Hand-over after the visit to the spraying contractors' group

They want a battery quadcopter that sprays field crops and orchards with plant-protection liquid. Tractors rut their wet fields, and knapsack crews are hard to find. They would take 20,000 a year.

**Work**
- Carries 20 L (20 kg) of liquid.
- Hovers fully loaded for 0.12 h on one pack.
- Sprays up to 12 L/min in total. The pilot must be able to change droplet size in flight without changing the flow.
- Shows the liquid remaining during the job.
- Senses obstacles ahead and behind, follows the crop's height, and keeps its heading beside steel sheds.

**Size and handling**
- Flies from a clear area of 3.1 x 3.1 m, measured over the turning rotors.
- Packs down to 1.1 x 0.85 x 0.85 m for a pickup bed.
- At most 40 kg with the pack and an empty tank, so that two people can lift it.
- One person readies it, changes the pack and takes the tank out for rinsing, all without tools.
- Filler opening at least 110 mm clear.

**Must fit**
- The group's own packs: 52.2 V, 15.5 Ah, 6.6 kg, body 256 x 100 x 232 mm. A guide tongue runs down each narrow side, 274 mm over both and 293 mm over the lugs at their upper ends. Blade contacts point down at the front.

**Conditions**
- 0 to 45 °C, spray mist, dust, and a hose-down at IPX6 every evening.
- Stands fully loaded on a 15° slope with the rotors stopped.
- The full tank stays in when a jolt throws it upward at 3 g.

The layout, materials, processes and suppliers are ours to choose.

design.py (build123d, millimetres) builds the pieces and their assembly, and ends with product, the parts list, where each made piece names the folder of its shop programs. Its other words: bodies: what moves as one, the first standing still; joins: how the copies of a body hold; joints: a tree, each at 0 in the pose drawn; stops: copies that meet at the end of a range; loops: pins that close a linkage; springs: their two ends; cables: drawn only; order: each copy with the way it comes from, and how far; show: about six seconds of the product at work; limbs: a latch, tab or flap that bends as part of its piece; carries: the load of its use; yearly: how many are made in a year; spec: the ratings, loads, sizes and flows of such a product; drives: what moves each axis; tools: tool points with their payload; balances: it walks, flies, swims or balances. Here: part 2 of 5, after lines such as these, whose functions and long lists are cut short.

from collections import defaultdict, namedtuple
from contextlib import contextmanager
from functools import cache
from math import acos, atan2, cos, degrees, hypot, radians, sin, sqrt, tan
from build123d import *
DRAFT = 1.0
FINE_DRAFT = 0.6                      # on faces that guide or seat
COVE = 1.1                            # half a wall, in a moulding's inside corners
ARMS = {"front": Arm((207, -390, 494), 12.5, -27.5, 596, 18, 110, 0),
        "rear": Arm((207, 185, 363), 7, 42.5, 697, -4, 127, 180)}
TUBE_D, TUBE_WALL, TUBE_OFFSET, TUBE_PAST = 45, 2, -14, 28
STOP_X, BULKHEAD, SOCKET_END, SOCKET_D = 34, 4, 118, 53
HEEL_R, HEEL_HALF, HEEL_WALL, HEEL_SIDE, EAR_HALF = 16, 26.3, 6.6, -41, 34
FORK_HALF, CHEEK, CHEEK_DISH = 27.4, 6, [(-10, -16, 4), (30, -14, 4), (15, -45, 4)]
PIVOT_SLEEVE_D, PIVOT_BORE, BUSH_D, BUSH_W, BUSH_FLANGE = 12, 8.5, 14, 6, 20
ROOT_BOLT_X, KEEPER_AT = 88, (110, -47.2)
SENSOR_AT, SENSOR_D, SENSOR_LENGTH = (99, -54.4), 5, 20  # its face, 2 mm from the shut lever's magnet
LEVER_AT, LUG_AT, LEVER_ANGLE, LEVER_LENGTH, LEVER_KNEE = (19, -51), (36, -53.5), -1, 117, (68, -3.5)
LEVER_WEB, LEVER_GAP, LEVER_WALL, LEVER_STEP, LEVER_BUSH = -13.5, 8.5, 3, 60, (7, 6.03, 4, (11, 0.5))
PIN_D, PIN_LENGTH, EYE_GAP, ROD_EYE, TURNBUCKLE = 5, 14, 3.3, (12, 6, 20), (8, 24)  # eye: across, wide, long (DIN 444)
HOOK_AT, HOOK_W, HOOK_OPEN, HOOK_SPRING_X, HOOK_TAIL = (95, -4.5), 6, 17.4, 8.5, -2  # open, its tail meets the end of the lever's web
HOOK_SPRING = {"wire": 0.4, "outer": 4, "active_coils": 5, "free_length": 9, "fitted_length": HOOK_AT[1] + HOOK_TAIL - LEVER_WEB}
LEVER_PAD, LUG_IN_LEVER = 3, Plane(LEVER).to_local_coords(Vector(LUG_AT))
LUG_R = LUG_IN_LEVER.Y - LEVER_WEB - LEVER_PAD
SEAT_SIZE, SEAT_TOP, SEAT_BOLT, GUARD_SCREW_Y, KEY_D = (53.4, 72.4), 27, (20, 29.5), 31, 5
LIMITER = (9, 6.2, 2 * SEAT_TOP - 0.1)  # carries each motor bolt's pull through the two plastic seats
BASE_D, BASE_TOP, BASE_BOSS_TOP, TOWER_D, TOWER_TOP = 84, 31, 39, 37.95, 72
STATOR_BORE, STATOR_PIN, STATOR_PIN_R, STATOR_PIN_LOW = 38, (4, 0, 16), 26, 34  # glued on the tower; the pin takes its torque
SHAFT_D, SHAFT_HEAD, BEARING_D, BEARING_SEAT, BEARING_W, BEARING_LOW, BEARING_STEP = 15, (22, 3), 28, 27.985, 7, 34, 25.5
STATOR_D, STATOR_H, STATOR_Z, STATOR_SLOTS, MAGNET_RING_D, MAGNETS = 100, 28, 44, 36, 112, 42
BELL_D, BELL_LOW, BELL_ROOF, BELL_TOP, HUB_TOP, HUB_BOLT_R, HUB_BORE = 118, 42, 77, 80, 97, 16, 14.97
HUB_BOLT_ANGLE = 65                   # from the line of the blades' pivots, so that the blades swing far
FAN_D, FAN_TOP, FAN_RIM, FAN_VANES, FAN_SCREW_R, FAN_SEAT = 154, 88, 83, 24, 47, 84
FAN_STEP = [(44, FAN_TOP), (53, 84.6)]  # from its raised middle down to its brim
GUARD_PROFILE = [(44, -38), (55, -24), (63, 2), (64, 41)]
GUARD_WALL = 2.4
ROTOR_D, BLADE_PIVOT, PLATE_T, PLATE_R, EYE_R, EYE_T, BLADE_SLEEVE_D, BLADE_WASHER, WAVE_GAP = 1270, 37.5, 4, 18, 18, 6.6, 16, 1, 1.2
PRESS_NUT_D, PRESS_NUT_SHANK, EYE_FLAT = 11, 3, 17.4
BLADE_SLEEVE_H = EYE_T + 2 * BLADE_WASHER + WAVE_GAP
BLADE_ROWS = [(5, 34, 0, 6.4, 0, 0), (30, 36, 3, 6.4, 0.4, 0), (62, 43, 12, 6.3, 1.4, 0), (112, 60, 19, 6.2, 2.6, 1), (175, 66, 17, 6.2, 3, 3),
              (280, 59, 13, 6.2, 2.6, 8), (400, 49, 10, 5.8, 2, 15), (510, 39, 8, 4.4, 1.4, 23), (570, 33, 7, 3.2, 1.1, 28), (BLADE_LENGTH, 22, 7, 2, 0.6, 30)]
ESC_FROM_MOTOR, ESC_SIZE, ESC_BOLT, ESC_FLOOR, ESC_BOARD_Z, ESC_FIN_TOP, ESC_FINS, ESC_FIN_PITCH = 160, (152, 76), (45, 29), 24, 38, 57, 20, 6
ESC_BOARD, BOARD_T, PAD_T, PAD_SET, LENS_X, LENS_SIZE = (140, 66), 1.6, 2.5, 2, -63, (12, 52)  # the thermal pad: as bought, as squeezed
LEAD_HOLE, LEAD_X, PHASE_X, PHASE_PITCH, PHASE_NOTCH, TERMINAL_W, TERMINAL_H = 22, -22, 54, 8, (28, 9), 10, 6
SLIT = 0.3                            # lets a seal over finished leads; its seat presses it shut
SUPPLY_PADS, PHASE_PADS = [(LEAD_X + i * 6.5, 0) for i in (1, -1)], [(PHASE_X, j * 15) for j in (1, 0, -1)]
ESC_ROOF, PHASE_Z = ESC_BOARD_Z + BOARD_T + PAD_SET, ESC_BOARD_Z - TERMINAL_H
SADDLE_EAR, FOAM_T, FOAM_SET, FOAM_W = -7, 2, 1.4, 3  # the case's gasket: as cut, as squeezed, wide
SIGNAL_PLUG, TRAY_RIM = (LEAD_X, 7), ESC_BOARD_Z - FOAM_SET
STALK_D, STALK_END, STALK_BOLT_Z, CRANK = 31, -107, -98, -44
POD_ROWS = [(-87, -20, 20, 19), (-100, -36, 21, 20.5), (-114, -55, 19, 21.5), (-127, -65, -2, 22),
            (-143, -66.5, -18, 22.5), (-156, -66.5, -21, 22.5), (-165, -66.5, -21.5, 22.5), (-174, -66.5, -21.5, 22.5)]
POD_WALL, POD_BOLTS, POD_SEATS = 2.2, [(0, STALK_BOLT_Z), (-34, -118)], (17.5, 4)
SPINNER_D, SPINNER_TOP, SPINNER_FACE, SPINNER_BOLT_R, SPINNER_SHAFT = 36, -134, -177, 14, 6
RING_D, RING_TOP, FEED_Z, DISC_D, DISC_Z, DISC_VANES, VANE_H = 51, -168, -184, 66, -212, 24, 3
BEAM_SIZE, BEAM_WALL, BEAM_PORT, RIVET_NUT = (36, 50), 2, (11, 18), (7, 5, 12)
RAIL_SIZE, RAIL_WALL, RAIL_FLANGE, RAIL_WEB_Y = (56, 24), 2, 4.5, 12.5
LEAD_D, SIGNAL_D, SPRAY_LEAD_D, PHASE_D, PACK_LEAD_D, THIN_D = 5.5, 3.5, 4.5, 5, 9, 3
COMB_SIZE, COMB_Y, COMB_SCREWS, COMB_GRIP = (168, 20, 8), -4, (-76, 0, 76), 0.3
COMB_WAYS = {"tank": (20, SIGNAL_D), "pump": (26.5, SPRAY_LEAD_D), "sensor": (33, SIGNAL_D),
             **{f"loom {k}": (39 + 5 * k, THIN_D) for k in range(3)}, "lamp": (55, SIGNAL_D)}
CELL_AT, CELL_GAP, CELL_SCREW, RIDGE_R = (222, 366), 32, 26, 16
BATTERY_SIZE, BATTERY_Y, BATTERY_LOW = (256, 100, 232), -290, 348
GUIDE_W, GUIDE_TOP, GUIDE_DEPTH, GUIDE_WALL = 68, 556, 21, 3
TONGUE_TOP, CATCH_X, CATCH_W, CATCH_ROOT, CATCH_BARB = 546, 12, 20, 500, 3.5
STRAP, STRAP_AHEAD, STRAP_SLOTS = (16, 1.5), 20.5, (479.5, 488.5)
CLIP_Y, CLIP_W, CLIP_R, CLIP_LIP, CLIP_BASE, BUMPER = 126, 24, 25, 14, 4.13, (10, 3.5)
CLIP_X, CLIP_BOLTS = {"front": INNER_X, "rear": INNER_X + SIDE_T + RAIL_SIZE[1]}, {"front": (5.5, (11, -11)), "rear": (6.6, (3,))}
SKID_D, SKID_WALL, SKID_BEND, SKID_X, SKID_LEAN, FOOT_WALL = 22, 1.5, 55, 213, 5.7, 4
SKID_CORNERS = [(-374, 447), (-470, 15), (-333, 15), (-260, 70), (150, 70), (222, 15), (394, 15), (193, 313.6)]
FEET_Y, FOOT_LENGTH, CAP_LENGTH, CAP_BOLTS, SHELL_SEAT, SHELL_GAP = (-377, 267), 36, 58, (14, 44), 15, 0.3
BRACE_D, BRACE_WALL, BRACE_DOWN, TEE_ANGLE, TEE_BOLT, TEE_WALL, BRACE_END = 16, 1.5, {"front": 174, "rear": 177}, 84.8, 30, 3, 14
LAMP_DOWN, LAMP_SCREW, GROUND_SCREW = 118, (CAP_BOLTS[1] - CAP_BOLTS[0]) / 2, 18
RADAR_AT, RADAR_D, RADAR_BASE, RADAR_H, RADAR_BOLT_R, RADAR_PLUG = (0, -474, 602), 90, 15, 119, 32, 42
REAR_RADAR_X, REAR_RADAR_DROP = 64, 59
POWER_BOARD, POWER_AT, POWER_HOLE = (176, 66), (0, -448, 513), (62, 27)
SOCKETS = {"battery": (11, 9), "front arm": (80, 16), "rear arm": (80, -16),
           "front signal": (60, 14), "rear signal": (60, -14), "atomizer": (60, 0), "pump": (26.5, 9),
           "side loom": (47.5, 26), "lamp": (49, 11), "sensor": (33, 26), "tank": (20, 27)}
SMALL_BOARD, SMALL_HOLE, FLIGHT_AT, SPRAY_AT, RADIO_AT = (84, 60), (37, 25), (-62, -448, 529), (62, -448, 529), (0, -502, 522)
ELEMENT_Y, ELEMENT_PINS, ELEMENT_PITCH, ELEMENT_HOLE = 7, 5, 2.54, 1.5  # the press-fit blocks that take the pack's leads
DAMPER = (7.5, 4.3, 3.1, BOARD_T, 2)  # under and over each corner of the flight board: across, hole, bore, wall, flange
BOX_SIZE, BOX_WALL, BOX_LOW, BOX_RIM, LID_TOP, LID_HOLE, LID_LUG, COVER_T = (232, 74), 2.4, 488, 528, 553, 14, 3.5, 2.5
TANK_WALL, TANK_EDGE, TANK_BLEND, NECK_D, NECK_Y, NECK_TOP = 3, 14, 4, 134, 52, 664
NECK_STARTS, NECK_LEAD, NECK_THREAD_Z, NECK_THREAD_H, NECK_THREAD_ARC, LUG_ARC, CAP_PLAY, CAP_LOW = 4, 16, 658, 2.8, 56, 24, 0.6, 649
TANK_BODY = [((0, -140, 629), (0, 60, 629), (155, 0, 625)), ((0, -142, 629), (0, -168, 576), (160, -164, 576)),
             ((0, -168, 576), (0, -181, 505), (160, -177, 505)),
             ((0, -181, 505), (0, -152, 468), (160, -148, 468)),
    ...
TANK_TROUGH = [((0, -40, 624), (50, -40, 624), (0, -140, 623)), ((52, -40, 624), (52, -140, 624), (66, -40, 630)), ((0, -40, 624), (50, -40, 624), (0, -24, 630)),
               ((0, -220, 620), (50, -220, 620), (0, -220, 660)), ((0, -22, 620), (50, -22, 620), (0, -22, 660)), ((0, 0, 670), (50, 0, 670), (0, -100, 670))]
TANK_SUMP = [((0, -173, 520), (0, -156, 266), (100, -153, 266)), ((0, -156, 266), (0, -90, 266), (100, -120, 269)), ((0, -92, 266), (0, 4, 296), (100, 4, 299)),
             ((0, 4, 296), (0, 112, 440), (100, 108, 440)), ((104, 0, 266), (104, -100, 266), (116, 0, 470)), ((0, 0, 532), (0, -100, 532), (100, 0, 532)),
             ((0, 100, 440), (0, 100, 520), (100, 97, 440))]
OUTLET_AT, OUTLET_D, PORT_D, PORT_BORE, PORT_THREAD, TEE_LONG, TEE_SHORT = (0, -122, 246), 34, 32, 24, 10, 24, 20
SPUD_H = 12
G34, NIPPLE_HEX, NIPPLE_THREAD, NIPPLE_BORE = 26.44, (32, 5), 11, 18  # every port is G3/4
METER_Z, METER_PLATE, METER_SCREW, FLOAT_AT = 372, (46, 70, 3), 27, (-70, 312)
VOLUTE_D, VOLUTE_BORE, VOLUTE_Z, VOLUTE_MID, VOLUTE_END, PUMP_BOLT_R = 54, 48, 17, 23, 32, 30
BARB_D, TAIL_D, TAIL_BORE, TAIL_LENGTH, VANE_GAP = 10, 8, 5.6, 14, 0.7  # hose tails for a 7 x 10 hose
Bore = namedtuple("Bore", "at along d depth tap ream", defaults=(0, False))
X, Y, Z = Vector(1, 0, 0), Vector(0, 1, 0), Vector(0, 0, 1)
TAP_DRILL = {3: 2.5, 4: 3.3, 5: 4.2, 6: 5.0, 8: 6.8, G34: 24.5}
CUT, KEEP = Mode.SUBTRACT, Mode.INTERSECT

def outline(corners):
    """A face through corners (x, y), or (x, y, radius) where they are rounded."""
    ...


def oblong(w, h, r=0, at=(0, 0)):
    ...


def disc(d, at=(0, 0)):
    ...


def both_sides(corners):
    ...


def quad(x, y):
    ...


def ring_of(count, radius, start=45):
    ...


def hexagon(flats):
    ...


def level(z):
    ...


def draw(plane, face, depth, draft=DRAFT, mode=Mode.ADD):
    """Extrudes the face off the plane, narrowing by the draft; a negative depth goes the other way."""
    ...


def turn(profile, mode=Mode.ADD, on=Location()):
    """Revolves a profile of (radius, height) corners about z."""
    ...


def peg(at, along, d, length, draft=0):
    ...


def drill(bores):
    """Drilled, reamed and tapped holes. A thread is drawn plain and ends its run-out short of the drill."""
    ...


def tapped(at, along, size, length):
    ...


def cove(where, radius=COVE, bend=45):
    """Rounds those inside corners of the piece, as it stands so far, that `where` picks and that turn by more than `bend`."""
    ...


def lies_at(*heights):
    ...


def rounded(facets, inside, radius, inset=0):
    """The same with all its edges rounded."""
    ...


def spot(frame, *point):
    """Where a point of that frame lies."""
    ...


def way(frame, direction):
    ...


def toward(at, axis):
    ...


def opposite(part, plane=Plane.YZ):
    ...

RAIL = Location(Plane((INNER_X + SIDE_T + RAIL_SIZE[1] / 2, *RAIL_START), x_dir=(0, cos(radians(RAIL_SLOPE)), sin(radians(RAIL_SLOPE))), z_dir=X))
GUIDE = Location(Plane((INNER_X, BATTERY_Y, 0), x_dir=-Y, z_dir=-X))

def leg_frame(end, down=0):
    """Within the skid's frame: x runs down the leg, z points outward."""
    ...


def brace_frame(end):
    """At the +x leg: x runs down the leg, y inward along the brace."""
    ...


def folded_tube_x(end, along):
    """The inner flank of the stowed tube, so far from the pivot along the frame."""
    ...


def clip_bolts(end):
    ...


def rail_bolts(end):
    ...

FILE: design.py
def make_guide(catch):
    """The channel that the battery's tongue slides down in; its end wall carries the battery."""
    low, local = BATTERY_LOW - GUIDE_WALL, Plane(GUIDE).to_local_coords
    with BuildPart() as guide:
        draw(Plane.XY, oblong(GUIDE_W, GUIDE_TOP - low, 5, (0, (GUIDE_TOP + low) / 2)), GUIDE_DEPTH)
        mouth = GUIDE_W / 2 - GUIDE_WALL
        floor = BATTERY_LOW - (GUIDE_DEPTH - 13) * tan(radians(DRAFT))
        draw(level(GUIDE_DEPTH), outline(both_sides([(mouth, floor), (mouth, GUIDE_TOP + 9)])), GUIDE_WALL - GUIDE_DEPTH, mode=CUT)
        for z in (376, 402, 474, 494):
            draw(level(GUIDE_WALL), oblong(GUIDE_W - 4, 2, 0, (0, z)), 7)
        cove(lambda edge: edge.length > 5)
        holes = [(local(p), 13) for p in rail_bolts("front")] + [(local(p), 5.5) for p in (*rail_bolts("guide"), *clip_bolts("front"))]
        for p, d in holes:
            draw(Plane.XY, disc(d, (p.X, p.Y)), GUIDE_WALL, 0, CUT)
        for z in STRAP_SLOTS:
            draw(level(GUIDE_WALL), oblong(STRAP[0] + 1, STRAP[1] + 1.1, 1, (STRAP_AHEAD, z)), -GUIDE_WALL, mode=CUT)
        if catch:
            draw(Plane.XY, oblong(CATCH_W, 20, 3, (CATCH_X, GUIDE_TOP + 2)), GUIDE_WALL)
            for i in (1, -1):
                draw(level(GUIDE_WALL), oblong(2.4, 80, 1, (CATCH_X + i * (CATCH_W / 2 + 1.2), CATCH_ROOT + 40)), -GUIDE_WALL, mode=CUT)
            barb = draw(level(GUIDE_WALL), oblong(CATCH_W - 4, 9, 0, (CATCH_X, TONGUE_TOP + 4.9)), CATCH_BARB, FINE_DRAFT, Mode.PRIVATE)
            add(barb.split(Plane((0, TONGUE_TOP + 9, GUIDE_WALL), z_dir=(0, 0.5, 1)), Keep.BOTTOM))
    return guide.part


def make_guide_left():
    """A tongue of its back wall snaps over the battery; a thumb bends it outward."""
    return make_guide(True)


def make_guide_right():
    return opposite(make_guide(False))


def make_cable_comb():
    """Below the beam's underside, z = 0; cored between its grooves."""
    w, deep, h = COMB_SIZE
    with BuildPart() as comb:
        draw(Plane.XY, oblong(w, deep, 3, (0, COMB_Y)), -h)
        for side in (1, -1):
            for x, d in COMB_WAYS.values():
                draw(Plane.XY, oblong(d + 0.1, 2 * deep, 0, (side * x, COMB_Y)), COMB_GRIP - d, mode=CUT)
            for x in (10.5, 64.5):
                draw(Plane.XY, oblong(10, deep - 6, 1, (side * x, COMB_Y)), 3.5 - h, mode=CUT)
        for x in COMB_SCREWS:
            add(peg((x, 0, 0), -Z, 5.5, h, -FINE_DRAFT), mode=CUT)
            draw(Plane.XY, oblong(7.5, 4.5, 1, (x, COMB_Y - 4.6)), 3.5 - h, mode=CUT)
    return comb.part


def clip_middle(end):
    return folded_tube_x(end, CLIP_Y - CLIP_W / 2) - CLIP_X[end] + CLIP_R


def clip_bores(end):
    d, places = CLIP_BOLTS[end]
    return [*(Bore((-1, y, 0), X, d, 6) for y in places), *(Bore((clip_middle(end) + CLIP_LIP / 2, j * (CLIP_R + 4), 0), -Y * j, 4, 5) for j in (1, -1))]


def make_arm_clip(end, blank):
    """The cradle that a stowed tube lies in, on two legs; a rubber bumper on each lip holds the tube there."""
    wall, mid = 3, clip_middle(end)
    seat = mid - CLIP_R

    def cradle(r, lips):
        lines = Wire.make_polygon([(mid, r), (mid + lips, r), (mid + lips, -r), (mid, -r)], close=False).edges()
        return Face(Wire([Edge.make_three_point_arc((mid, r), (mid - r, 0), (mid, -r)), *lines]))

    with BuildPart() as clip:
        for j in (1, -1):
            draw(Plane.XY, outline([(0, -22, 2), (seat + 8, -17), (seat + 8, 17), (0, 22, 2)]), j * CLIP_W / 2, FINE_DRAFT)
            draw(level(j * CLIP_W / 2), outline([(4, wall - 21.6, 1), (seat + 10, wall - 17), (seat + 10, 17 - wall), (4, 21.6 - wall, 1)]),
                 -j * CLIP_W / 2, FINE_DRAFT, CUT)
        for j in (1, -1):
            draw(Plane.XY, cradle(CLIP_R + wall, CLIP_LIP), j * CLIP_W / 2, FINE_DRAFT)
            draw(level(j * CLIP_W / 2), cradle(CLIP_R, CLIP_LIP + 6), -j * CLIP_W / 2, FINE_DRAFT, CUT)
        cove(lambda edge: edge.length > 10, 1.5)
        drill([] if blank else clip_bores(end))
    return clip.part


def make_front_clip(blank=False):
    return make_arm_clip("front", blank)


def make_rear_clip(blank=False):
    return make_arm_clip("rear", blank)


def skid_bores():
    across = lambda frame, x, axis, d: Bore(spot(frame, x, 0, 0) + axis * (SKID_D / 2 + 1), -axis, d, SKID_D + 2)
    lamp = leg_frame("front", LAMP_DOWN)
    return [*(across(leg_frame(end), x, Z, 5.5) for end in ARMS for x in CAP_BOLTS),
            *(across(leg_frame(end), BRACE_DOWN[end], way(leg_frame(end), Y), 5.5) for end in ARMS),
            *(across(lamp, i * LAMP_SCREW, way(lamp, Y), 5.5) for i in (1, -1)), *(across(Pos(y, SKID_CORNERS[1][1], 0), 0, Z, 5.5) for y in FEET_Y)]


def make_skid():
    with BuildPart() as skid:
        with BuildLine() as path:
            FilletPolyline(*SKID_CORNERS, radius=SKID_BEND)
        with BuildSketch(Plane(SKID_CORNERS[0], z_dir=way(leg_frame("front"), X))):
            Circle(SKID_D / 2)
            Circle(SKID_D / 2 - SKID_WALL, mode=CUT)
        sweep(path=path.wire())
        drill(skid_bores())
    return skid.part


def brace_half(end):
    return round(brace_frame(end).position.X - BRACE_END)


def brace_bores(end):
    more = (GROUND_SCREW, -GROUND_SCREW) if end == "front" else (REAR_RADAR_X + 9,)
    bolt = brace_frame(end).position.X - TEE_BOLT
    return [Bore((x, 0, BRACE_D / 2 + 1), -Z, 4.5, BRACE_D + 2) for x in (bolt, -bolt, *more)]


def make_brace(end):
    with BuildPart() as brace:
        with BuildSketch(Plane.YZ):
            Circle(BRACE_D / 2)
            Circle(BRACE_D / 2 - BRACE_WALL, mode=CUT)
        extrude(amount=brace_half(end), both=True)
        drill(brace_bores(end))
    return brace.part


def make_front_brace():
    return make_brace("front")


def make_rear_brace():
    return make_brace("rear")


ALONG_X = Rot(0, 90, 0)


def half_sleeve(bore, wall, start, stop, on=ALONG_X, mode=Mode.ADD):
    """A sleeve whose ends are coned, so that it leaves a mould that parts along its axis."""
    turn([(bore / 2, start), (bore / 2 + wall, start + 1), (bore / 2 + wall, stop - 1), (bore / 2, stop), (0, stop + 1), (0, start - 1)], mode, on)


def make_tube_shell(length, bolts):
    with BuildPart() as shell:
        half_sleeve(SKID_D, FOOT_WALL, -length / 2, length / 2)
        for x in bolts:
            add(peg((x, 0, SHELL_SEAT + 0.5), -Z, 11, 8, -3))
        split(bisect_by=level(SHELL_GAP), keep=Keep.TOP)
        add(peg((-length, 0, 0), X, SKID_D, 2 * length), mode=CUT)
        add([peg((x, 0, 0), Z, 5.5, 20) for x in bolts], mode=CUT)
    return shell.part


def make_leg_cap():
    return make_tube_shell(CAP_LENGTH, [x - CAP_LENGTH / 2 for x in CAP_BOLTS])


def make_foot():
    return make_tube_shell(FOOT_LENGTH, [0])


TEE_BRANCH = Vector(cos(radians(180 - TEE_ANGLE)), sin(radians(180 - TEE_ANGLE)))


def make_brace_tee_a():
    """Half of the tee that joins a brace to a leg."""
    with BuildPart() as tee:
        half_sleeve(SKID_D, TEE_WALL, -24, 24)
        half_sleeve(BRACE_D, 3.2, 6, 42, toward((0, 0, 0), TEE_BRANCH))
        for i in (1, -1):
            draw(Plane.XY, outline([(0, 0), (i * 22, 0), (i * 22, 13), (i * 10 - 3, 30), (-3, 30)]), 3)
        for at, top in ((Vector(0, 0), SHELL_SEAT), (TEE_BRANCH * TEE_BOLT, 12)):
            add(peg(at + Z * top, -Z, 9, 7, -3))
        split(bisect_by=level(SHELL_GAP), keep=Keep.TOP)
        add([peg((-40, 0, 0), X, SKID_D, 80), peg((0, 0, 0), TEE_BRANCH, BRACE_D + 0.3, 60)], mode=CUT)
        add([peg(at, Z, 4.5, 20) for at in (Vector(0, 0), TEE_BRANCH * TEE_BOLT)], mode=CUT)
    return tee.part


def make_brace_tee_b():
    return opposite(make_brace_tee_a(), Plane.XY)


def radar_bracket_bores():
    across = Plane(Location(Plane((0, 0, 0), x_dir=Y, z_dir=X))).to_local_coords(way(brace_frame("rear"), Z))
    return [Bore(Vector(0, REAR_RADAR_DROP, 9) + across * 13, -across, 4.5, 26)]


def make_radar_bracket(blank=False):
    with BuildPart() as bracket:
        with BuildSketch() as shape:
            Circle(RADAR_BOLT_R + 9)
            with Locations((0, REAR_RADAR_DROP)):
                Circle(13)
            make_hull()
        extrude(amount=3.5, taper=DRAFT)
        add(peg((0, REAR_RADAR_DROP, 0), Z, 24.2, 16, FINE_DRAFT))
        add([peg((0, REAR_RADAR_DROP, 0), Z, BRACE_D + 0.1, 16, -FINE_DRAFT), peg((0, 0, 0), Z, RADAR_PLUG + 1, 4, -DRAFT)], mode=CUT)
        add([peg((x, y, 0), Z, 4.5, 4) for x, y in ring_of(3, RADAR_BOLT_R, -90)], mode=CUT)
        drill([] if blank else radar_bracket_bores())
    return bracket.part


# ---------------------------------------------------------------- arm hinge and latch

TUBE_START = STOP_X + BULKHEAD
KEEPER_SEAT = TUBE_OFFSET - SOCKET_D / 2 + 0.65
ROOT_BORES = [Bore((0, 0, 28), -Z, BUSH_D, 56, 0, True), Bore((*LUG_AT, 9), -Z, PIN_D, 18, 0, True), tapped((SENSOR_AT[0], KEEPER_SEAT - 1, 0), Y, SENSOR_D, 7),
              Bore((ROOT_BOLT_X, TUBE_OFFSET, 30), -Z, 5.5, 60), Bore((KEEPER_AT[0], KEEPER_SEAT - 1, 0), Y, RIVET_NUT[0], 6)]


def make_arm_root(blank=False):
    """Socket for the tube, heel for the pivot, ears for the stop and a lug for the latch."""
    slope, parting, room = tan(radians(FINE_DRAFT)), STOP_X + BULKHEAD / 2, HEEL_HALF - HEEL_WALL
    across, wide, middle = Plane.YZ.offset, HEEL_R + 0.5 - HEEL_SIDE, (HEEL_R + 0.5 + HEEL_SIDE) / 2
    with BuildPart() as hollow:
        extrude(Plane.XZ * outline([(STOP_X, room), (-20, room + 54 * slope), (-20, -room - 54 * slope), (STOP_X, -room)]), amount=60, both=True)
        extrude(outline([(STOP_X, 11), (12, 11.4), (12, 30), (-20, 30), (-20, -50), (23, -50), (23, -37.1), (STOP_X, -36.8)]), amount=30, both=True, mode=KEEP)
    with BuildPart() as lug:
        for j in (1, -1):
            for depth in (24, -14):
                draw(across(parting), oblong(28, 4.6, 0, (-50, j * (EYE_GAP + 2.3))), depth, FINE_DRAFT)
        x, y = LUG_AT
        foot = outline([(x - 12, -36), (x - LUG_R + 0.2, y - 1), (x + 5, y - 5), (x + 22, -38), (x + 22, -36)])
        extrude(foot + disc(2 * LUG_R, LUG_AT), amount=10, both=True, mode=KEEP)
    with BuildPart() as root:
        draw(across(STOP_X), oblong(wide, 2 * HEEL_HALF, 3, (middle, 0)), -STOP_X - HEEL_R, FINE_DRAFT)
        extrude(outline([(STOP_X, 20), (-HEEL_R, 20, HEEL_R), (-HEEL_R, -14, 16), (14, HEEL_SIDE - 1), (STOP_X, HEEL_SIDE - 1)]),
                amount=30, both=True, mode=KEEP)
        add(lug.part)
        add(hollow.part, mode=CUT)
        draw(across(STOP_X), oblong(wide, 2 * HEEL_HALF, 3, (middle, 0)), BULKHEAD, 0)
        draw(across(STOP_X), oblong(20, 2 * EAR_HALF, 3, (HEEL_SIDE + 10, 0)), BULKHEAD, 0)
        socket = peg((TUBE_START, TUBE_OFFSET, 0), X, SOCKET_D - 0.2, SOCKET_END - TUBE_START, 0.5)
        add(socket.split(Plane((SOCKET_END, KEEPER_SEAT + 1, 0), z_dir=(1, 0.22, 0)), Keep.BOTTOM))  # cut back toward the clip
        for j in (1, -1):
            draw(across(parting), oblong(10.6, 3, 0, (TUBE_OFFSET, j * 25.4)), ROOT_BOLT_X + 8 - parting, 0.5)
            for web in (*(oblong(3, 22, 0, (y, j * 23)) for y in (-27, -35)), oblong(8, 8, 0, (-31, j * 17))):  # two ribs and the floor between them
                rib = draw(across(TUBE_START), web, 30, FINE_DRAFT, Mode.PRIVATE)
                add(rib.split(Plane((TUBE_START, 0, j * EAR_HALF), z_dir=(0.5, 0, j)), Keep.BOTTOM))
        add([peg((TUBE_START, TUBE_OFFSET, 0), X, TUBE_D + 0.1, SOCKET_END - TUBE_START, -0.5),
             peg((STOP_X, TUBE_OFFSET, 0), X, TUBE_D - 2 * TUBE_WALL, BULKHEAD, -DRAFT)], mode=CUT)
        drill([] if blank else ROOT_BORES)
    return root.part

LEVER_BORES = [Bore((0, 0, 29), -Z, LEVER_BUSH[0], 58, 0, True), *(Bore((*at, 9), -Z, PIN_D, 18, 0, True) for at in (LEVER_KNEE, HOOK_AT))]
LEVER_HALF = FORK_HALF - 1.2
SPRING_AT = (HOOK_AT[0] + HOOK_SPRING_X, LEVER_WEB, 0)
MAGNET_AT = (SENSOR_AT[0] - LEVER_AT[0], LEVER_WEB + 6.5, 0)


def make_lever(blank=False):
    """A channel that closes over lug and rod and narrows to the rod's eye and the hook; two ribbed ears at its root fill the fork."""
    back, outside, high = Plane.XZ.offset(-LEVER_WEB), LEVER_GAP + LEVER_WALL, LEVER_WEB - 7
    plan = [(-7.5, LEVER_HALF + 0.2, 2), (7, LEVER_HALF + 0.2, 2), (20, outside, 8), (LEVER_LENGTH, outside, 5)]
    strip = lambda x0, x1, z0, z1: outline([(x0, z0), (x1, z0), (x1, z1), (x0, z1)])
    with BuildPart() as lever:
        for j in (1, -1):
            draw(back, strip(-7, 6, j * (LEVER_HALF - 4.8), j * (LEVER_HALF + 0.2)), high, FINE_DRAFT)
            draw(back, strip(-7, LEVER_STEP + 3.2, j * LEVER_GAP, j * outside), high, 1.5)
            draw(back, strip(LEVER_STEP, LEVER_STEP + 3.4, j * (EYE_GAP + 1), j * (outside - 1)), high, 1.5)
            draw(back, strip(LEVER_STEP + 0.2, LEVER_LENGTH - 3, j * EYE_GAP, j * (EYE_GAP + 4)), high, 1.5)
            for x0, x1 in ((-6.9, -3.7), (3.7, 6.9)):
                draw(back, strip(x0, x1, j * (LEVER_GAP + 1), j * (LEVER_HALF - 2)), high + 4, 1.5)
        (knee, y), hook = LEVER_KNEE, HOOK_AT[0]
        flank = [(-8, LEVER_WEB), (-6.6, 6.5, 6), (8, 6.5, 5), (18, y + 1, 10), (knee - 20, y + 1, 10), (knee - 8, y + 6.5, 6), (knee + 5, y + 6.5, 4),
                 (knee + 9, y + 0.5, 3), (hook - 9, y + 0.5, 3), (hook - 4.5, y + 4.8, 4), (hook + 5, y + 4.8, 5), (LEVER_LENGTH - 4, LEVER_WEB)]
        extrude(outline(flank), amount=30, both=True, mode=KEEP)
        draw(back, outline([*plan, *((c[0], -c[1], c[2]) for c in reversed(plan))]), LEVER_WALL, 2)
        add(peg(SPRING_AT, Y, 2.9, 1.4, 10))
        draw(back, oblong(5, 2 * LEVER_GAP + 2, 0, (LUG_IN_LEVER.X, 0)), -LEVER_PAD, 1.5)  # stops on the lug
        draw(back, oblong(10, 2 * EYE_GAP + 3, 0, (MAGNET_AT[0], 0)), LEVER_WEB - MAGNET_AT[1] - 3, 1.5)  # holds the lock sensor's magnet
        add(peg(MAGNET_AT, Y, 6.1, 4, -1.5), mode=CUT)
        drill([] if blank else LEVER_BORES)
    return lever.part


HOOK_BORES = [Bore((0, 0, HOOK_W / 2 + 1), -Z, PIN_D + 0.2, HOOK_W + 2)]


def make_hook(blank=False):
    """Its nose lies under the keeper's head, in line with its pin, so that the load cannot turn it. A finger lifts its tail, then the lever."""
    web, nose = LEVER_WEB - HOOK_AT[1] + 0.03, 10
    shape = [(-7, web), (-3, web), (4.6, -4.6, 2), (6, HOOK_TAIL), (31, HOOK_TAIL, 6),
             (37, 6.5, 1), (34, 8.5, 1), (29, 2.4, 5), (6, 2.4, 2), (6, 13.6, 2), (2, 13.6),
             (-1.3, nose + 0.6), (-1.3, nose), (1.4, nose, 0.5), (1.4, 5.3, 0.8), (-5.3, 5.3, 4), (-5.3, -4)]
    with BuildPart() as hook:
        extrude(outline(shape), amount=HOOK_W / 2, both=True)
        extrude(oblong(2, 2.6, 0, (HOOK_SPRING_X, HOOK_TAIL)), amount=1, both=True)  # the spring's seat
        drill([] if blank else HOOK_BORES)
    return hook.part


def make_hook_spring():
    with BuildPart() as spring:
        with BuildSketch():
            Circle(HOOK_SPRING["outer"] / 2)
            Circle(HOOK_SPRING["outer"] / 2 - HOOK_SPRING["wire"], mode=CUT)
        extrude(amount=HOOK_SPRING["fitted_length"])
    return spring.part


PIVOT_SLEEVE_H = 2 * (FORK_HALF + CHEEK) + 0.6  # runs through both cheeks, so that its bolt does not squeeze the fork
SLEEVE_PLAY, SLEEVE_EDGE = 0.04, 0.3
# outside radius, inside radius, length
PIVOT_SLEEVE = ((PIVOT_SLEEVE_D - SLEEVE_PLAY) / 2, PIVOT_BORE / 2, PIVOT_SLEEVE_H)
BLADE_SLEEVE = ((BLADE_SLEEVE_D - SLEEVE_PLAY) / 2, PIVOT_BORE / 2, BLADE_SLEEVE_H)
BEARING_SPACER = (9.5, (SHAFT_D + 0.2) / 2, TOWER_TOP - BEARING_LOW - 2 * BEARING_W)


def make_sleeve(r, bore, length):
    with BuildPart() as sleeve:
        turn([(bore, 0), (r - SLEEVE_EDGE, 0), (r, SLEEVE_EDGE), (r, length - SLEEVE_EDGE), (r - SLEEVE_EDGE, length), (bore, length)])
    return sleeve.part


def make_pivot_sleeve():
    return make_sleeve(*PIVOT_SLEEVE)


def make_blade_sleeve():
    return make_sleeve(*BLADE_SLEEVE)


def make_bearing_spacer():
    """Between the inner rings of a motor's bearings."""
    return make_sleeve(*BEARING_SPACER)


# ---------------------------------------------------------------- motor and rotor

def make_motor_seat():
    """Two of these meet face to face round the tube's end, keyed and bonded to it; cored from the flat face."""
    (w, h), (x, y), deep, wall = SEAT_SIZE, SEAT_BOLT, SEAT_TOP, 2.6
    rib, sleeve, boss, knee = 1.2 + COVE, LIMITER[0] / 2 + 2.3 + COVE, 4.1 + COVE, GUARD_SCREW_Y - 2.2
    side, end = w / 2 - wall - COVE, h / 2 - wall - COVE
    with BuildPart() as pockets:  # one is drawn small and grown, which rounds all its corners
        draw(level(SEAT_TOP + 1), outline([(rib, rib), (side, rib), (side, y - sleeve), (x - sleeve, y - sleeve, sleeve - 1), (x - sleeve, end),
                                           (boss, end), (boss, knee, 4), (rib, knee - boss + rib)]), 2 + COVE - deep, FINE_DRAFT)
        add(peg((-w, 0, 0), X, TUBE_D + 5 + 2 * COVE, 2 * w), mode=CUT)
        offset(amount=COVE, kind=Kind.ARC)
        mirror(about=Plane.YZ)
        mirror(about=Plane.XZ)
    with BuildPart() as seat:
        draw(level(SEAT_TOP), oblong(w, h, 6.6), -deep)
        add([pockets.part, peg((-w, 0, 0), X, TUBE_D + 0.08, 2 * w)], mode=CUT)
        add(peg((0, 0, TUBE_D / 2 + 1), -Z, KEY_D - 0.1, 3, 2))
        add([peg((i, j, SEAT_TOP), -Z, LIMITER[0] + 0.1, deep, -FINE_DRAFT) for i, j in quad(x, y)], mode=CUT)
        for j in (1, -1):
            add([peg((0, j * GUARD_SCREW_Y, SEAT_TOP), -Z, 3.2, 12, -FINE_DRAFT),
                 peg((0, j * GUARD_SCREW_Y, SEAT_TOP - 12), -Z, 4.4, deep - 12, -DRAFT)], mode=CUT)
    return seat.part


def guard_form(inset=0):
    top = [(r - inset, z + inset * (k == 0)) for k, (r, z) in enumerate(GUARD_PROFILE)]
    with BuildPart() as form:
        turn([(0, top[0][1]), (*top[0], 8 - inset), (*top[1], 30), (*top[2], 60), top[3], (0, top[3][1])])
        for angle in (0, 90, 270):  # flats on the tip and the flanks
            out = Vector(cos(radians(angle)), sin(radians(angle)), -0.22).normalized()
            split(bisect_by=Plane(out * (58.5 - inset), z_dir=out), keep=Keep.BOTTOM)
    return form.part


def guard_gap():
    """Where tube and phase leads come in."""
    gap = both_sides([(TUBE_D / 2 + 1, -TUBE_D / 2 - 1, TUBE_D / 2), (TUBE_D / 2 + 1.5, 1), (38, 2, 3), (39, 20, 3), (42, 50)])
    return Solid.extrude(Plane.YZ.offset(-70) * outline(gap), X * 34)


GUARD_HOSE_X = 37


def make_motor_guard():
    floor = GUARD_PROFILE[0][1]
    with BuildPart() as guard:
        add(guard_form())
        add([guard_form(GUARD_WALL), guard_gap()], mode=CUT)
        for j in (1, -1):
            add(peg((0, j * GUARD_SCREW_Y, -SEAT_TOP), -Z, 9, -SEAT_TOP - floor - 1, -DRAFT))
            add(peg((0, j * GUARD_SCREW_Y, floor), Z, 4.6, 12, -FINE_DRAFT), mode=CUT)
        add([peg((0, 0, floor), Z, 18, 4, -DRAFT), peg((GUARD_HOSE_X, 0, floor), Z, 14, 9, -DRAFT)], mode=CUT)  # for the atomizer's lead and hose; drains in front
    return guard.part


PIN_ANGLE = degrees(atan2(SEAT_BOLT[1], SEAT_BOLT[0]))
PIN_AT, = ring_of(1, STATOR_PIN_R, PIN_ANGLE)
BASE_BORES = [*(tapped((x, y, SEAT_TOP), Z, 6, BASE_BOSS_TOP - SEAT_TOP + 2) for x, y in quad(*SEAT_BOLT)),
              Bore((*PIN_AT, STATOR_Z), -Z, STATOR_PIN[0], STATOR_Z - STATOR_PIN_LOW + 0.5, 0, True)]
STOCK = 0.5                           # on the faces of castings that are turned


def make_motor_base(blank=False):
    r, seat, step, low, high = TOWER_D / 2, BEARING_SEAT / 2, BEARING_STEP / 2, BEARING_LOW + BEARING_W, TOWER_TOP - BEARING_W
    with BuildPart() as base:
        if blank:
            turn([(seat - STOCK + 0.2, SEAT_TOP - STOCK), (BASE_D / 2 + 0.02, SEAT_TOP - STOCK),
                  (BASE_D / 2 - 0.2, BASE_TOP), (r + 2.3, BASE_TOP, 1.5), (r + 2, STATOR_Z + STOCK),
                  (r + STOCK + 0.2, STATOR_Z + STOCK), (r + STOCK - 0.2, TOWER_TOP + STOCK),
                  (seat - STOCK + 0.1, TOWER_TOP + STOCK), (seat - STOCK - 0.1, high + STOCK), (step - 0.2, high + STOCK),
                  (step - 0.5, (low + high) / 2), (step - 0.2, low - STOCK), (seat - STOCK - 0.2, low - STOCK)])
        else:
            turn([(seat + 0.4, SEAT_TOP), (BASE_D / 2, SEAT_TOP), (BASE_D / 2 - 0.2, BASE_TOP), (r + 2.3, BASE_TOP, 1.5),
                  (r + 2, STATOR_Z), (r, STATOR_Z), (r, TOWER_TOP - 0.5), (r - 0.5, TOWER_TOP),
                  (seat + 0.4, TOWER_TOP), (seat, TOWER_TOP - 0.4), (seat, high), (step, high), (step, low), (seat, low), (seat, SEAT_TOP + 0.4)])
        for x, y in quad(*SEAT_BOLT):
            add(peg((x, y, BASE_TOP), Z, 11.5, BASE_BOSS_TOP - BASE_TOP, 2))
            draw(Plane(level(BASE_TOP).origin, x_dir=(x, y, 0), z_dir=Z), oblong(13, 3, 0, (26, 0)), 6, 2)
            add(peg((x, y, BASE_BOSS_TOP), -Z, 4.5, 9, 2), mode=CUT)
        add(peg((*PIN_AT, BASE_TOP), Z, 8.4, STATOR_Z - 2 - BASE_TOP, 2))
        draw(Plane(level(BASE_TOP).origin, x_dir=(*PIN_AT, 0), z_dir=Z), oblong(STATOR_PIN_R - r, 6.4, 0, ((STATOR_PIN_R + r) / 2, 0)), STATOR_Z - 2 - BASE_TOP, 2)
        add(peg((*PIN_AT, STATOR_Z - 2), -Z, 3.2, 9, 2), mode=CUT)
        for x, y in ring_of(4, 32, 0):
            add(peg((x, y, BASE_TOP), -Z, 12, 5, 2), mode=CUT)
        drill([] if blank else BASE_BORES)
    return base.part


HUB_BOLTS = quad(*ring_of(1, HUB_BOLT_R, HUB_BOLT_ANGLE)[0])
BELL_BORES = [*(tapped((x, y, HUB_TOP), -Z, 5, 12) for x, y in HUB_BOLTS),
              *(tapped((x, y, BELL_TOP), -Z, 3, 7.5) for x, y in ring_of(4, FAN_SCREW_R))]
RING_TOP_Z = STATOR_Z + STATOR_H + 1


def make_motor_bell(blank=False):
    r, seat, bore, s = BELL_D / 2, MAGNET_RING_D / 2, HUB_BORE / 2, STOCK * blank
    with BuildPart() as bell:
        inside = [(seat - 2, RING_TOP_Z - s), (seat - s - 0.2 * blank, RING_TOP_Z - s),
                  *([(seat - 0.3, BELL_LOW)] if blank else [(seat, BELL_LOW + 0.4), (seat + 0.4, BELL_LOW)])]
        hole = [(bore - 0.8, HUB_TOP + s), (bore - 0.3, TOWER_TOP - s)] if blank else [(bore + 0.4, HUB_TOP), (bore, HUB_TOP - 0.4), (bore, TOWER_TOP)]
        turn([*hole, (9.5 - 1.25 * s, TOWER_TOP - s), (12, TOWER_TOP + 2), (12.3, BELL_ROOF, 1), (seat - 2.2, BELL_ROOF, 1),
              *inside, (r, BELL_LOW), (r - 0.5, BELL_TOP, 2), (12.5, BELL_TOP), (12 - s * 0.5 / (HUB_TOP - BELL_TOP), HUB_TOP + s)])
        for x, y in HUB_BOLTS:
            add(peg((x, y, BELL_TOP), Z, 10.4, HUB_TOP + s - BELL_TOP, 1.5))
            add(peg((x, y, HUB_TOP + s), -Z, 3.8, 12, 1.5), mode=CUT)
        for x, y in ring_of(8, 38, 22.5):
            add(peg((x, y, BELL_ROOF), Z, 19, BELL_TOP - BELL_ROOF, -2), mode=CUT)
        drill([] if blank else BELL_BORES)
    return bell.part


SHAFT_WASHER = (17, 6.4, 3)           # hardened: it bridges the bearing's bore
SHAFT_LOW = BEARING_LOW + 0.6         # short of the lower ring's face, so that the washer clamps the rings at any tolerance
SHAFT_BORES = [tapped((0, 0, SHAFT_LOW), Z, 6, 14)]


def make_motor_shaft():
    r, head = SHAFT_D / 2, SHAFT_HEAD[0] / 2
    with BuildPart() as shaft:
        turn([(0, SHAFT_LOW), (r - 0.5, SHAFT_LOW), (r, SHAFT_LOW + 0.5), (r, HUB_TOP),
              (head, HUB_TOP), (head, HUB_TOP + SHAFT_HEAD[1]), (0, HUB_TOP + SHAFT_HEAD[1])])
        drill(SHAFT_BORES)
    return shaft.part


def make_fan_cap():
    """Vanes under its rim draw air up through the motor."""
    r = FAN_D / 2
    with BuildPart() as cap:
        turn([(22, HUB_TOP - 1), (23.8, HUB_TOP - 1), (25, FAN_TOP, 2), *((*p, 6) for p in FAN_STEP), (r, FAN_RIM, 1), (r, FAN_RIM - 3),
              (r - 2, FAN_RIM - 3), (r - 2.2, FAN_RIM - 2), *((x - 0.4, z - 2, 6) for x, z in FAN_STEP[::-1]), (23, FAN_TOP - 2, 3)])
        for k in range(FAN_VANES):
            draw(Plane(level(FAN_RIM - 0.6).origin, x_dir=(cos(radians(k * 360 / FAN_VANES)), sin(radians(k * 360 / FAN_VANES)), 0), z_dir=Z),
                 oblong(14.5, 1.6, 0, (r - 8, 0)), -8)
        for x, y in ring_of(4, FAN_SCREW_R):
            add(peg((x, y, BELL_TOP), Z, 8.8, FAN_TOP - 1.8 - BELL_TOP, -DRAFT))
            add([peg((x, y, BELL_TOP), Z, 3.4, 6), peg((x, y, FAN_SEAT - 1), Z, 6.2, 6, -DRAFT)], mode=CUT)
    return cap.part


def plate_outline(waist):
    end = BLADE_PIVOT + PLATE_R
    top = [(end, PLATE_R, PLATE_R - 0.5), (BLADE_PIVOT - 12, PLATE_R, 20), (10, waist, 20),
           (-10, waist, 20), (12 - BLADE_PIVOT, PLATE_R, 20), (-end, PLATE_R, PLATE_R - 0.5)]
    return [*top, *((x, -y, c) for x, y, c in reversed(top))]


PLATE_HOLES = [(side * BLADE_PIVOT, 0, 8.2) for side in (1, -1)]
HUB_HOLES = [*((x, y, PRESS_NUT_D) for x, y, _ in PLATE_HOLES), *((x, y, 5.3) for x, y in HUB_BOLTS), (0, 0, SHAFT_HEAD[0] + 0.2)]


def make_plate(waist, holes):
    with BuildPart() as plate:
        draw(Plane.XY, outline(plate_outline(waist)), PLATE_T, 0)
        add([peg((x, y, 0), Z, d, PLATE_T) for x, y, d in holes], mode=CUT)
    return plate.part


HUB_WAIST, CLAMP_WAIST = 22, 15


def make_hub_plate():
    return make_plate(HUB_WAIST, HUB_HOLES)


def make_clamp_plate():
    return make_plate(CLAMP_WAIST, PLATE_HOLES)


def blade_lines(row):
    """Back and face of a section, each from the leading edge, at +y, to the trailing edge."""
    x, chord, pitch, thick, camber, rise = row
    c, s, lines = cos(radians(pitch)), sin(radians(pitch)), []
    for side in (1, -1):
        points = []
        for t in (0, 0.02, 0.08, 0.2, 0.35, 0.55, 0.75, 0.9, 0.98, 1):
            half = 0 if t in (0, 1) else (thick / 2 - 0.4) * 2.6 * sqrt(t) * (1 - t) + 0.4
            y, z = (0.45 - t) * chord, camber * (4 * t * (1 - t) - 0.6) + side * half
            points.append(Vector(x, y * c, y * s + z / c + rise))
        lines.append(points)
    return lines


def make_blade_ccw():
    with BuildPart() as blade:
        loft([Face(Wire([Edge.make_spline(line, parameters=list(range(len(line)))) for line in blade_lines(row)])) for row in BLADE_ROWS])
        turn([(0, -EYE_T / 2), (EYE_R - 0.2, -EYE_T / 2), (EYE_R, 0), (EYE_R - 0.2, EYE_T / 2), (0, EYE_T / 2)])
        add(peg((0, 0, -EYE_T / 2), Z, BLADE_SLEEVE_D + 0.2, EYE_T), mode=CUT)
        for j in (1, -1):
            split(bisect_by=Plane((-EYE_FLAT, 0, 0), z_dir=(1, 0, j * tan(radians(FINE_DRAFT)))), keep=Keep.TOP)  # where it is gated
    return blade.part


def make_blade_cw():
    return opposite(make_blade_ccw(), Plane.XZ)


# ---------------------------------------------------------------- motor controller

def make_controller_tray():
    """The phase leads lie in a notch of its rim, so that the case opens with all leads on their screw terminals."""
    (w, h), rim = ESC_SIZE, TRAY_RIM
    with BuildPart() as tray:
        draw(level(rim), oblong(w, h, 6), ESC_FLOOR - rim)
        draw(level(rim), oblong(w - 4.4, h - 4.4, 4), ESC_FLOOR + 2.2 - rim, mode=CUT)
        for x in (ESC_BOLT[0], -ESC_BOLT[0]):
            draw(level(ESC_FLOOR), oblong(3.2, 2 * ESC_BOLT[1], 0, (x, 0)), 2 - ESC_FLOOR)
        for x, y in quad(*ESC_BOLT):
            add([peg((x, y, ESC_FLOOR), Z, 9, ESC_BOARD_Z - ESC_FLOOR, DRAFT), peg((x, y, ESC_FLOOR), -Z, 10, ESC_FLOOR - 0.5, DRAFT)])
            add([peg((x, y, ESC_FLOOR), Z, 4.4, 15, -FINE_DRAFT), peg((x, y, ESC_FLOOR), -Z, 4.4, ESC_FLOOR, -FINE_DRAFT)], mode=CUT)
        cove(lambda edge: edge.length > 20, 1)
        add([peg((-w, 0, 0), X, TUBE_D, 2 * w), peg((LEAD_X, 0, ESC_FLOOR), Z, LEAD_HOLE, 3)], mode=CUT)
        draw(level(rim), oblong(8, PHASE_NOTCH[0], 0, (w / 2, 0)), -PHASE_NOTCH[1], mode=CUT)
    return tray.part


def gasket_outlines(w, h):
    return [[(i * (w / 2 - less), j * (h / 2 - less), 6 - less) for i, j in ((1, 1), (-1, 1), (-1, -1), (1, -1))] for less in (0, FOAM_W)]


CASE_GASKET, BOX_GASKET = gasket_outlines(*ESC_SIZE), gasket_outlines(*BOX_SIZE)


def make_gasket(outside, inside):
    with BuildPart() as gasket:
        draw(Plane.XY, outline(outside), FOAM_T, 0)
        draw(Plane.XY, outline(inside), FOAM_T, 0, CUT)
    return gasket.part


def make_case_gasket():
    return make_gasket(*CASE_GASKET)


def make_box_gasket():
    return make_gasket(*BOX_GASKET)


def lead_way(at, d, out):
    """Cuts a lead's hole through a seal, along z, and the slit that it is laid in by."""
    start = Plane((*at, -30), x_dir=out, z_dir=Z)
    add(peg(start.origin, Z, d, 60), mode=CUT)
    draw(start, oblong(24, SLIT, 0, (12, 0)), 60, 0, CUT)


def make_lead_seal():
    """Shuts a round hole about an arm's three leads and grips them; on the arm its flange lies between tube and tray."""
    r, low = LEAD_HOLE / 2, TUBE_D / 2
    with BuildPart() as seal:
        turn([(0, low - 2), (r - 0.3, low - 2), (r, low), (r + 2.5, low), (r + 2.46, ESC_FLOOR),
              (r + 0.5, ESC_FLOOR), (r + 0.4, ESC_FLOOR + 1.7), (r - 0.1, ESC_FLOOR + 2.2), (0, ESC_FLOOR + 2.2)])
        for (x, y), d in (*((pad, LEAD_D) for pad in SUPPLY_PADS), (SIGNAL_PLUG, SIGNAL_D)):
            lead_way((x - LEAD_X, y), d, (x - LEAD_X, y, 0))
    return seal.part


PHASE_SEAL = Location(Plane((ESC_SIZE[0] / 2 - 2.3, 0, TRAY_RIM), x_dir=Y, z_dir=X))


def make_phase_seal():
    """Fills the tray's notch round the motor's leads; its flange lies inside, the case's gasket on its top."""
    w, h = PHASE_NOTCH
    with BuildPart() as seal:
        draw(Plane.XY, oblong(w + 4, h + 1.2, 0, (0, -h / 2 - 0.6)), -1.5)
        draw(Plane.XY, oblong(w + 1, h + 0.3, 0, (0, -h / 2 - 0.15)), 2.4)
        for j in (1, 0, -1):
            lead_way((j * PHASE_PITCH, PHASE_Z - TRAY_RIM), PHASE_D, Y)
    return seal.part


def make_controller_saddle():
    """Draws the controller onto the tube."""
    with BuildPart() as saddle:
        half_sleeve(TUBE_D, 2.2, -ESC_BOLT[0] - 9, ESC_BOLT[0] + 9)
        for x, y in quad(*ESC_BOLT):
            draw(Plane((x, y - 2 * y / abs(y), -0.5)), oblong(12, 15, 4), SADDLE_EAR + 0.5, 2)
        split(bisect_by=level(-0.5), keep=Keep.BOTTOM)
        add(peg((-80, 0, 0), X, TUBE_D, 160), mode=CUT)
        for x, y in quad(*ESC_BOLT):
            add([peg((x, y, 0), -Z, 4.5, 10), peg((x, y, SADDLE_EAR), -Z, 8, 16, -DRAFT)], mode=CUT)
    return saddle.part


SINK_BORES = [tapped((x, y, ESC_BOARD_Z + BOARD_T), Z, 4, 10) for x, y in quad(*ESC_BOLT)]
SINK_TOP = ESC_ROOF + 2.4


def make_controller_sink(blank=False):
    (w, h), rim = ESC_SIZE, ESC_BOARD_Z
    with BuildPart() as sink:
        draw(level(rim), oblong(w, h, 6), SINK_TOP - rim, 2)
        draw(level(rim), oblong(w - 4.8, h - 4.8, 3.6), ESC_ROOF - rim, 3, CUT)
        for k in range(ESC_FINS):
            x = ESC_BOLT[0] + (k - 16) * ESC_FIN_PITCH
            add(draw(level(SINK_TOP), oblong(2.4, h - 1, 0, (x, 0)), ESC_FIN_TOP - SINK_TOP, 2, Mode.PRIVATE))
        for x, y in quad(*ESC_BOLT):
            add(peg((x, y, rim + BOARD_T), Z, 8, PAD_SET + 1))
            add(peg((x, y, SINK_TOP), Z, 12.5, ESC_FIN_TOP - 1.5 - SINK_TOP, 3))
            add(peg((x, y, rim + BOARD_T), Z, 3, 9, 2), mode=CUT)
        draw(level(SINK_TOP), oblong(LENS_SIZE[0] - 3.6, LENS_SIZE[1] - 3.6, 2, (LENS_X, 0)), -3, 2, CUT)
        drill([] if blank else SINK_BORES)
    return sink.part


def make_lamp_lens():
    with BuildPart() as lens:
        draw(Plane.XY, oblong(LENS_SIZE[0] + 2, LENS_SIZE[1] + 2, 4), 11, 4)
        fillet(lens.faces().sort_by(Axis.Z)[-1].edges(), 2)
        draw(Plane.XY, oblong(LENS_SIZE[0] - 2.6, LENS_SIZE[1] - 2.6, 2), 9, 4, CUT)
        cove(lies_at(9))
        draw(Plane.XY, oblong(4, 1, 0, (0, LENS_SIZE[1] / 2 + 0.5)), 2, 0)  # a land for the gate
    return lens.part


def make_board(size, holes, hole_d):
    with BuildPart() as board:
        draw(Plane.XY, oblong(*size, 3), BOARD_T, 0)
        add([peg((x, y, 0), Z, hole_d, BOARD_T) for x, y in quad(*holes)], mode=CUT)
    return board.part


def make_controller_board():
    return make_board(ESC_BOARD, ESC_BOLT, 4.3)


def make_power_board():
    x, y = SOCKETS["battery"]
    with BuildPart() as board:
        add(make_board(POWER_BOARD, POWER_HOLE, 3.2))
        with Locations(*((u, y + v) for u, v in quad(x, ELEMENT_Y))), GridLocations(ELEMENT_PITCH, ELEMENT_PITCH, ELEMENT_PINS, ELEMENT_PINS):
            Hole(ELEMENT_HOLE / 2, 2 * BOARD_T)
    return board.part


def make_flight_board():
    return make_board(SMALL_BOARD, SMALL_HOLE, DAMPER[1])


def make_spray_board():
    return make_board(SMALL_BOARD, SMALL_HOLE, 3.2)


# ---------------------------------------------------------------- atomizer

STALK_BORES = [Bore((0, STALK_D / 2 + 2, STALK_BOLT_Z), -Y, 4.5, STALK_D + 4)]


def stalk_form():
    return peg((0, 0, STALK_END), Z, STALK_D - 1, GUARD_PROFILE[0][1] - STALK_END, -FINE_DRAFT)


def make_stalk(blank=False):
    top = GUARD_PROFILE[0][1]
    with BuildPart() as stalk:
        draw(level(top), outline([(20, -10, 16), (20, 10, 16), (7, 38, 7), (-7, 38, 7), (-20, 10, 16), (-20, -10, 16), (-7, -38, 7), (7, -38, 7)]), -3.5, 2)
        add(stalk_form())
        add(peg((0, 0, STALK_END), Z, STALK_D - 7, top - STALK_END, -FINE_DRAFT), mode=CUT)
        add([peg((0, j * GUARD_SCREW_Y, top), -Z, 4.6, 4) for j in (1, -1)], mode=CUT)
        drill([] if blank else STALK_BORES)
    return stalk.part


@cache
def pod_form(inset=0):
    sections = []
    for k, (z, start, stop, half) in enumerate(POD_ROWS):
        flare = inset * (1, 1.3, 1.5, 1.5, 1.15, 1, 1, 1)[k]
        reach = inset / 2 * ((k == 0) - (k == len(POD_ROWS) - 1))
        edge = Edge.make_ellipse((stop - start) / 2 - flare + 0.01, half - inset, Plane(((start + stop) / 2, 0, z + reach)))
        sections.append(Wire([edge.rotate(Axis(((start + stop) / 2, 0, 0), Z), 180)]))
    return Solid.make_loft(sections)


def make_pod_half_a():
    """Half of the cranked shell that holds the disc motor on the stalk."""
    with BuildPart() as ribs:
        for x, z, bore in ((0, -90, STALK_D - 2), (0, -104.5, STALK_D - 2), (CRANK, -148, SPINNER_D), (CRANK, -169, SPINNER_D - 2)):
            draw(Plane.XZ.offset(-24), oblong(160, 2.4, 0, (x, z)), 24, FINE_DRAFT)
            add(peg((x, 0, z - 2), Z, bore, 4), mode=CUT)
        add(pod_form(POD_WALL / 2), mode=KEEP)
    with BuildPart() as pod:
        add(pod_form())
        add(pod_form(POD_WALL), mode=CUT)
        add(ribs.part)
        split(bisect_by=Plane.XZ.offset(-0.1), keep=Keep.BOTTOM)
        cove(lambda edge: edge.length > 40, 1)
        add([peg((x, 24, z), -Y, 13.4, 23.9, DRAFT) & pod_form(POD_WALL / 2) for x, z in POD_BOLTS])
        cove(lambda edge: edge.is_closed, 1)
        add(stalk_form(), mode=CUT)
        for (x, z), seat in zip(POD_BOLTS, POD_SEATS):
            add(peg((x, 0, z), Y, 4.5, 30), mode=CUT)
            draw(Plane((x, seat, z), z_dir=Y), hexagon(7.25), 22, -DRAFT, CUT)  # holds the nut, or takes the head
    return pod.part


def make_pod_half_b():
    return opposite(make_pod_half_a(), Plane.XZ)


FEED_BARB, VOLUTE_BARB = (40, FEED_Z, 36), (VOLUTE_BORE / 2 + 20, VOLUTE_MID, 24)  # tip, height, depth of the bore


def barb_bore(tip, z, depth, more=0):
    return peg((tip, 0, z), -X, TAIL_BORE + more, depth, FINE_DRAFT)


def hose_tail(root, tip, z):
    r, shoulder = TAIL_D / 2, tip - TAIL_LENGTH
    turn([(0, root), (BARB_D / 2, root), (BARB_D / 2, shoulder - 0.2), (r, shoulder), (r, tip - 4.1), (r + 0.4, tip - 4), (r - 0.4, tip), (0, tip)],
         on=toward((0, 0, z), X))


def make_feed_ring():
    """Binds the pod's halves and leads the liquid in round the shaft."""
    r, face = RING_D / 2, SPINNER_FACE
    with BuildPart() as ring:
        turn([(r - 2.6, RING_TOP), (r - 0.3, RING_TOP), (r, FEED_Z), (r - 2.2, FEED_Z),
              (r - 2.3, face - 2.5), (9.6, face - 2.5), (9.2, -196), (7.2, -196), (7, face - 2.5),
              (3.6, face - 2.5), (3.6, face), (r - 2.8, face)])
        hose_tail(8, *FEED_BARB[:2])
        draw(level(face - 1), oblong(r - 9, BARB_D + 0.3, 0, (r / 2 + 3.5, 0)), FEED_Z - face + 1)
        add([peg((0, 0, -196), Z, 14.4, 16.5, 0.7), barb_bore(*FEED_BARB)], mode=CUT)
        add([peg((0, j * SPINNER_BOLT_R, face), -Z, 3.4, 3) for j in (1, -1)], mode=CUT)
    return ring.part


DISC_HUB_TOP, SHAFT_FLAT = DISC_Z + 11, 2.5


def make_spray_disc():
    r = DISC_D / 2
    with BuildPart() as plate:
        turn([(0, DISC_Z), (r - 1, DISC_Z), (r, DISC_Z + 2), (6, DISC_Z + 2, 1), (5.5, DISC_HUB_TOP), (0, DISC_HUB_TOP)])
        for x, y in ring_of(DISC_VANES, 1, 0):
            draw(Plane((0, 0, DISC_Z + 2), x_dir=(x, y, 0), z_dir=Z), oblong(15, 1.3, 0, (r - 8.5, 0)), VANE_H)
        flat = Plane((SHAFT_FLAT + 0.01, 0, DISC_Z + 3), z_dir=(1, 0, -tan(radians(FINE_DRAFT))))
        bore = peg((0, 0, DISC_Z + 3), Z, SPINNER_SHAFT + 0.02, 9, -FINE_DRAFT).split(flat, Keep.BOTTOM)
        add([bore, peg((0, 0, DISC_Z), Z, 3.4, 3)], mode=CUT)
    return plate.part

def make_disc_cone():
    r, z = DISC_D / 2, DISC_Z + 2 + VANE_H
    with BuildPart() as cone:
        turn([(r, z), (r - 0.03, z + 1.8), (24, z + 2, 3), (18, z + 17), (12, z + 17), (12, z + 15.2), (16.8, z + 15.2, COVE), (22.8, z, 3)])
    return cone.part


# ---------------------------------------------------------------- tank

def tank_seat(x):
    """Over a load cell: the axis of the ridge that the tank rests by."""
    return spot(RAIL, x, RAIL_SIZE[0] / 2 + CELL_GAP, 0)


def ridge(inset=0):
    """Along z right across the tank, from the outer face of one rail to that of the other."""
    r, end = RIDGE_R - inset, RAIL.position.X + 12 - inset
    return [(0, -end), (r - 0.3, -end, 8 - inset), (r + 4, 0), (r - 0.3, end, 8 - inset), (0, end)]


@cache
def tank_form(inset=0):
    """The trough before the neck has flanks so flat that the warm wall slides out of it."""
    under = RAIL_SIZE[0] / 2 + CELL_GAP
    floor = (spot(RAIL, 100, under, 0), spot(RAIL, 400, under, 0), spot(RAIL, 100, under - 4, -RAIL.position.X))
    with BuildPart() as tank:
        add(rounded([*TANK_BODY, floor], (0, 0, 540), TANK_EDGE, inset))
        for feature in (rounded(TANK_SUMP, (0, -60, 400), TANK_EDGE, inset),
                        *(turn(ridge(inset), Mode.PRIVATE, toward((0, *tuple(tank_seat(x))[1:]), X)) for x in CELL_AT),
                        Pos(0, NECK_Y, 0) * Rot(0, 0, 45) * peg((0, 0, NECK_TOP + inset), -Z, NECK_D - 2 * inset, 110),
                        peg(Vector(OUTLET_AT) + Z * (SPUD_H + inset), Z, OUTLET_D - 2 * inset, 20)):
            add(feature)
            fillet(tank.edges(Select.NEW).sort_by(SortBy.LENGTH), TANK_BLEND + inset)
        add(rounded(TANK_TROUGH, (0, -100, 650), TANK_EDGE, -inset), mode=CUT)
        add([strike_pilot(inset), strike_pilot(inset).mirror(Plane.YZ)])
        add([Pos(0, NECK_Y, 0) * Rot(0, 0, k * 360 / NECK_STARTS) * neck_thread(inset) for k in range(NECK_STARTS)])
    return tank.part


def helical(section, arc):
    """A section of (radius, height) corners, led along the neck's helix through an arc about +x."""
    at = lambda angle: Pos(0, 0, NECK_LEAD * angle / 360) * Rot(0, 0, angle) * (Plane.XZ * outline(section))
    return Solid.make_loft([at(arc * k / 8).outer_wire() for k in range(-4, 5)])


def neck_thread(inset):
    """One start, or the groove behind it; its ends are cut back so that it leaves the mould."""
    r, z, high, crest = NECK_D / 2 - inset, NECK_THREAD_Z, *((0.9, 0.2) if inset else (NECK_THREAD_H, 1))
    root = crest + (high + 1) * tan(radians(55 if inset else 30))
    start = helical([(r - 1, z - root), (r + high, z - crest), (r + high, z + crest), (r - 1, z + root)], NECK_THREAD_ARC + 12)
    for j in (1, -1):
        start = start.split(Plane((r * cos(radians(NECK_THREAD_ARC / 2)), j * r * sin(radians(NECK_THREAD_ARC / 2)), z), z_dir=(0.1, j, 0)), Keep.BOTTOM)
    return start


def tank_wall(facet, y_or_x, z):
    """A frame on a wall of the sump, z pointing out of it."""
    a, b, c = map(Vector, TANK_SUMP[facet])
    if facet == 0:
        return Location(Plane(a + (b - a) * ((z - a.Z) / (b.Z - a.Z)), x_dir=X, z_dir=(b - a).cross(X) * (1 if (b - a).cross(X).Y < 0 else -1)))
    return toward((a.X + (c.X - a.X) * (z - a.Z) / (c.Z - a.Z), y_or_x, z), (c.Z - a.Z, 0, a.X - c.X))


METER, FLOAT = tank_wall(0, 0, METER_Z), tank_wall(4, *FLOAT_AT)
TANK_BORES = [Bore(Vector(OUTLET_AT) + Z * (SPUD_H - 1), Z, TAP_DRILL[G34], 5), Bore(spot(FLOAT, 0, 0, 1), way(FLOAT, -Z), 20, 8)]
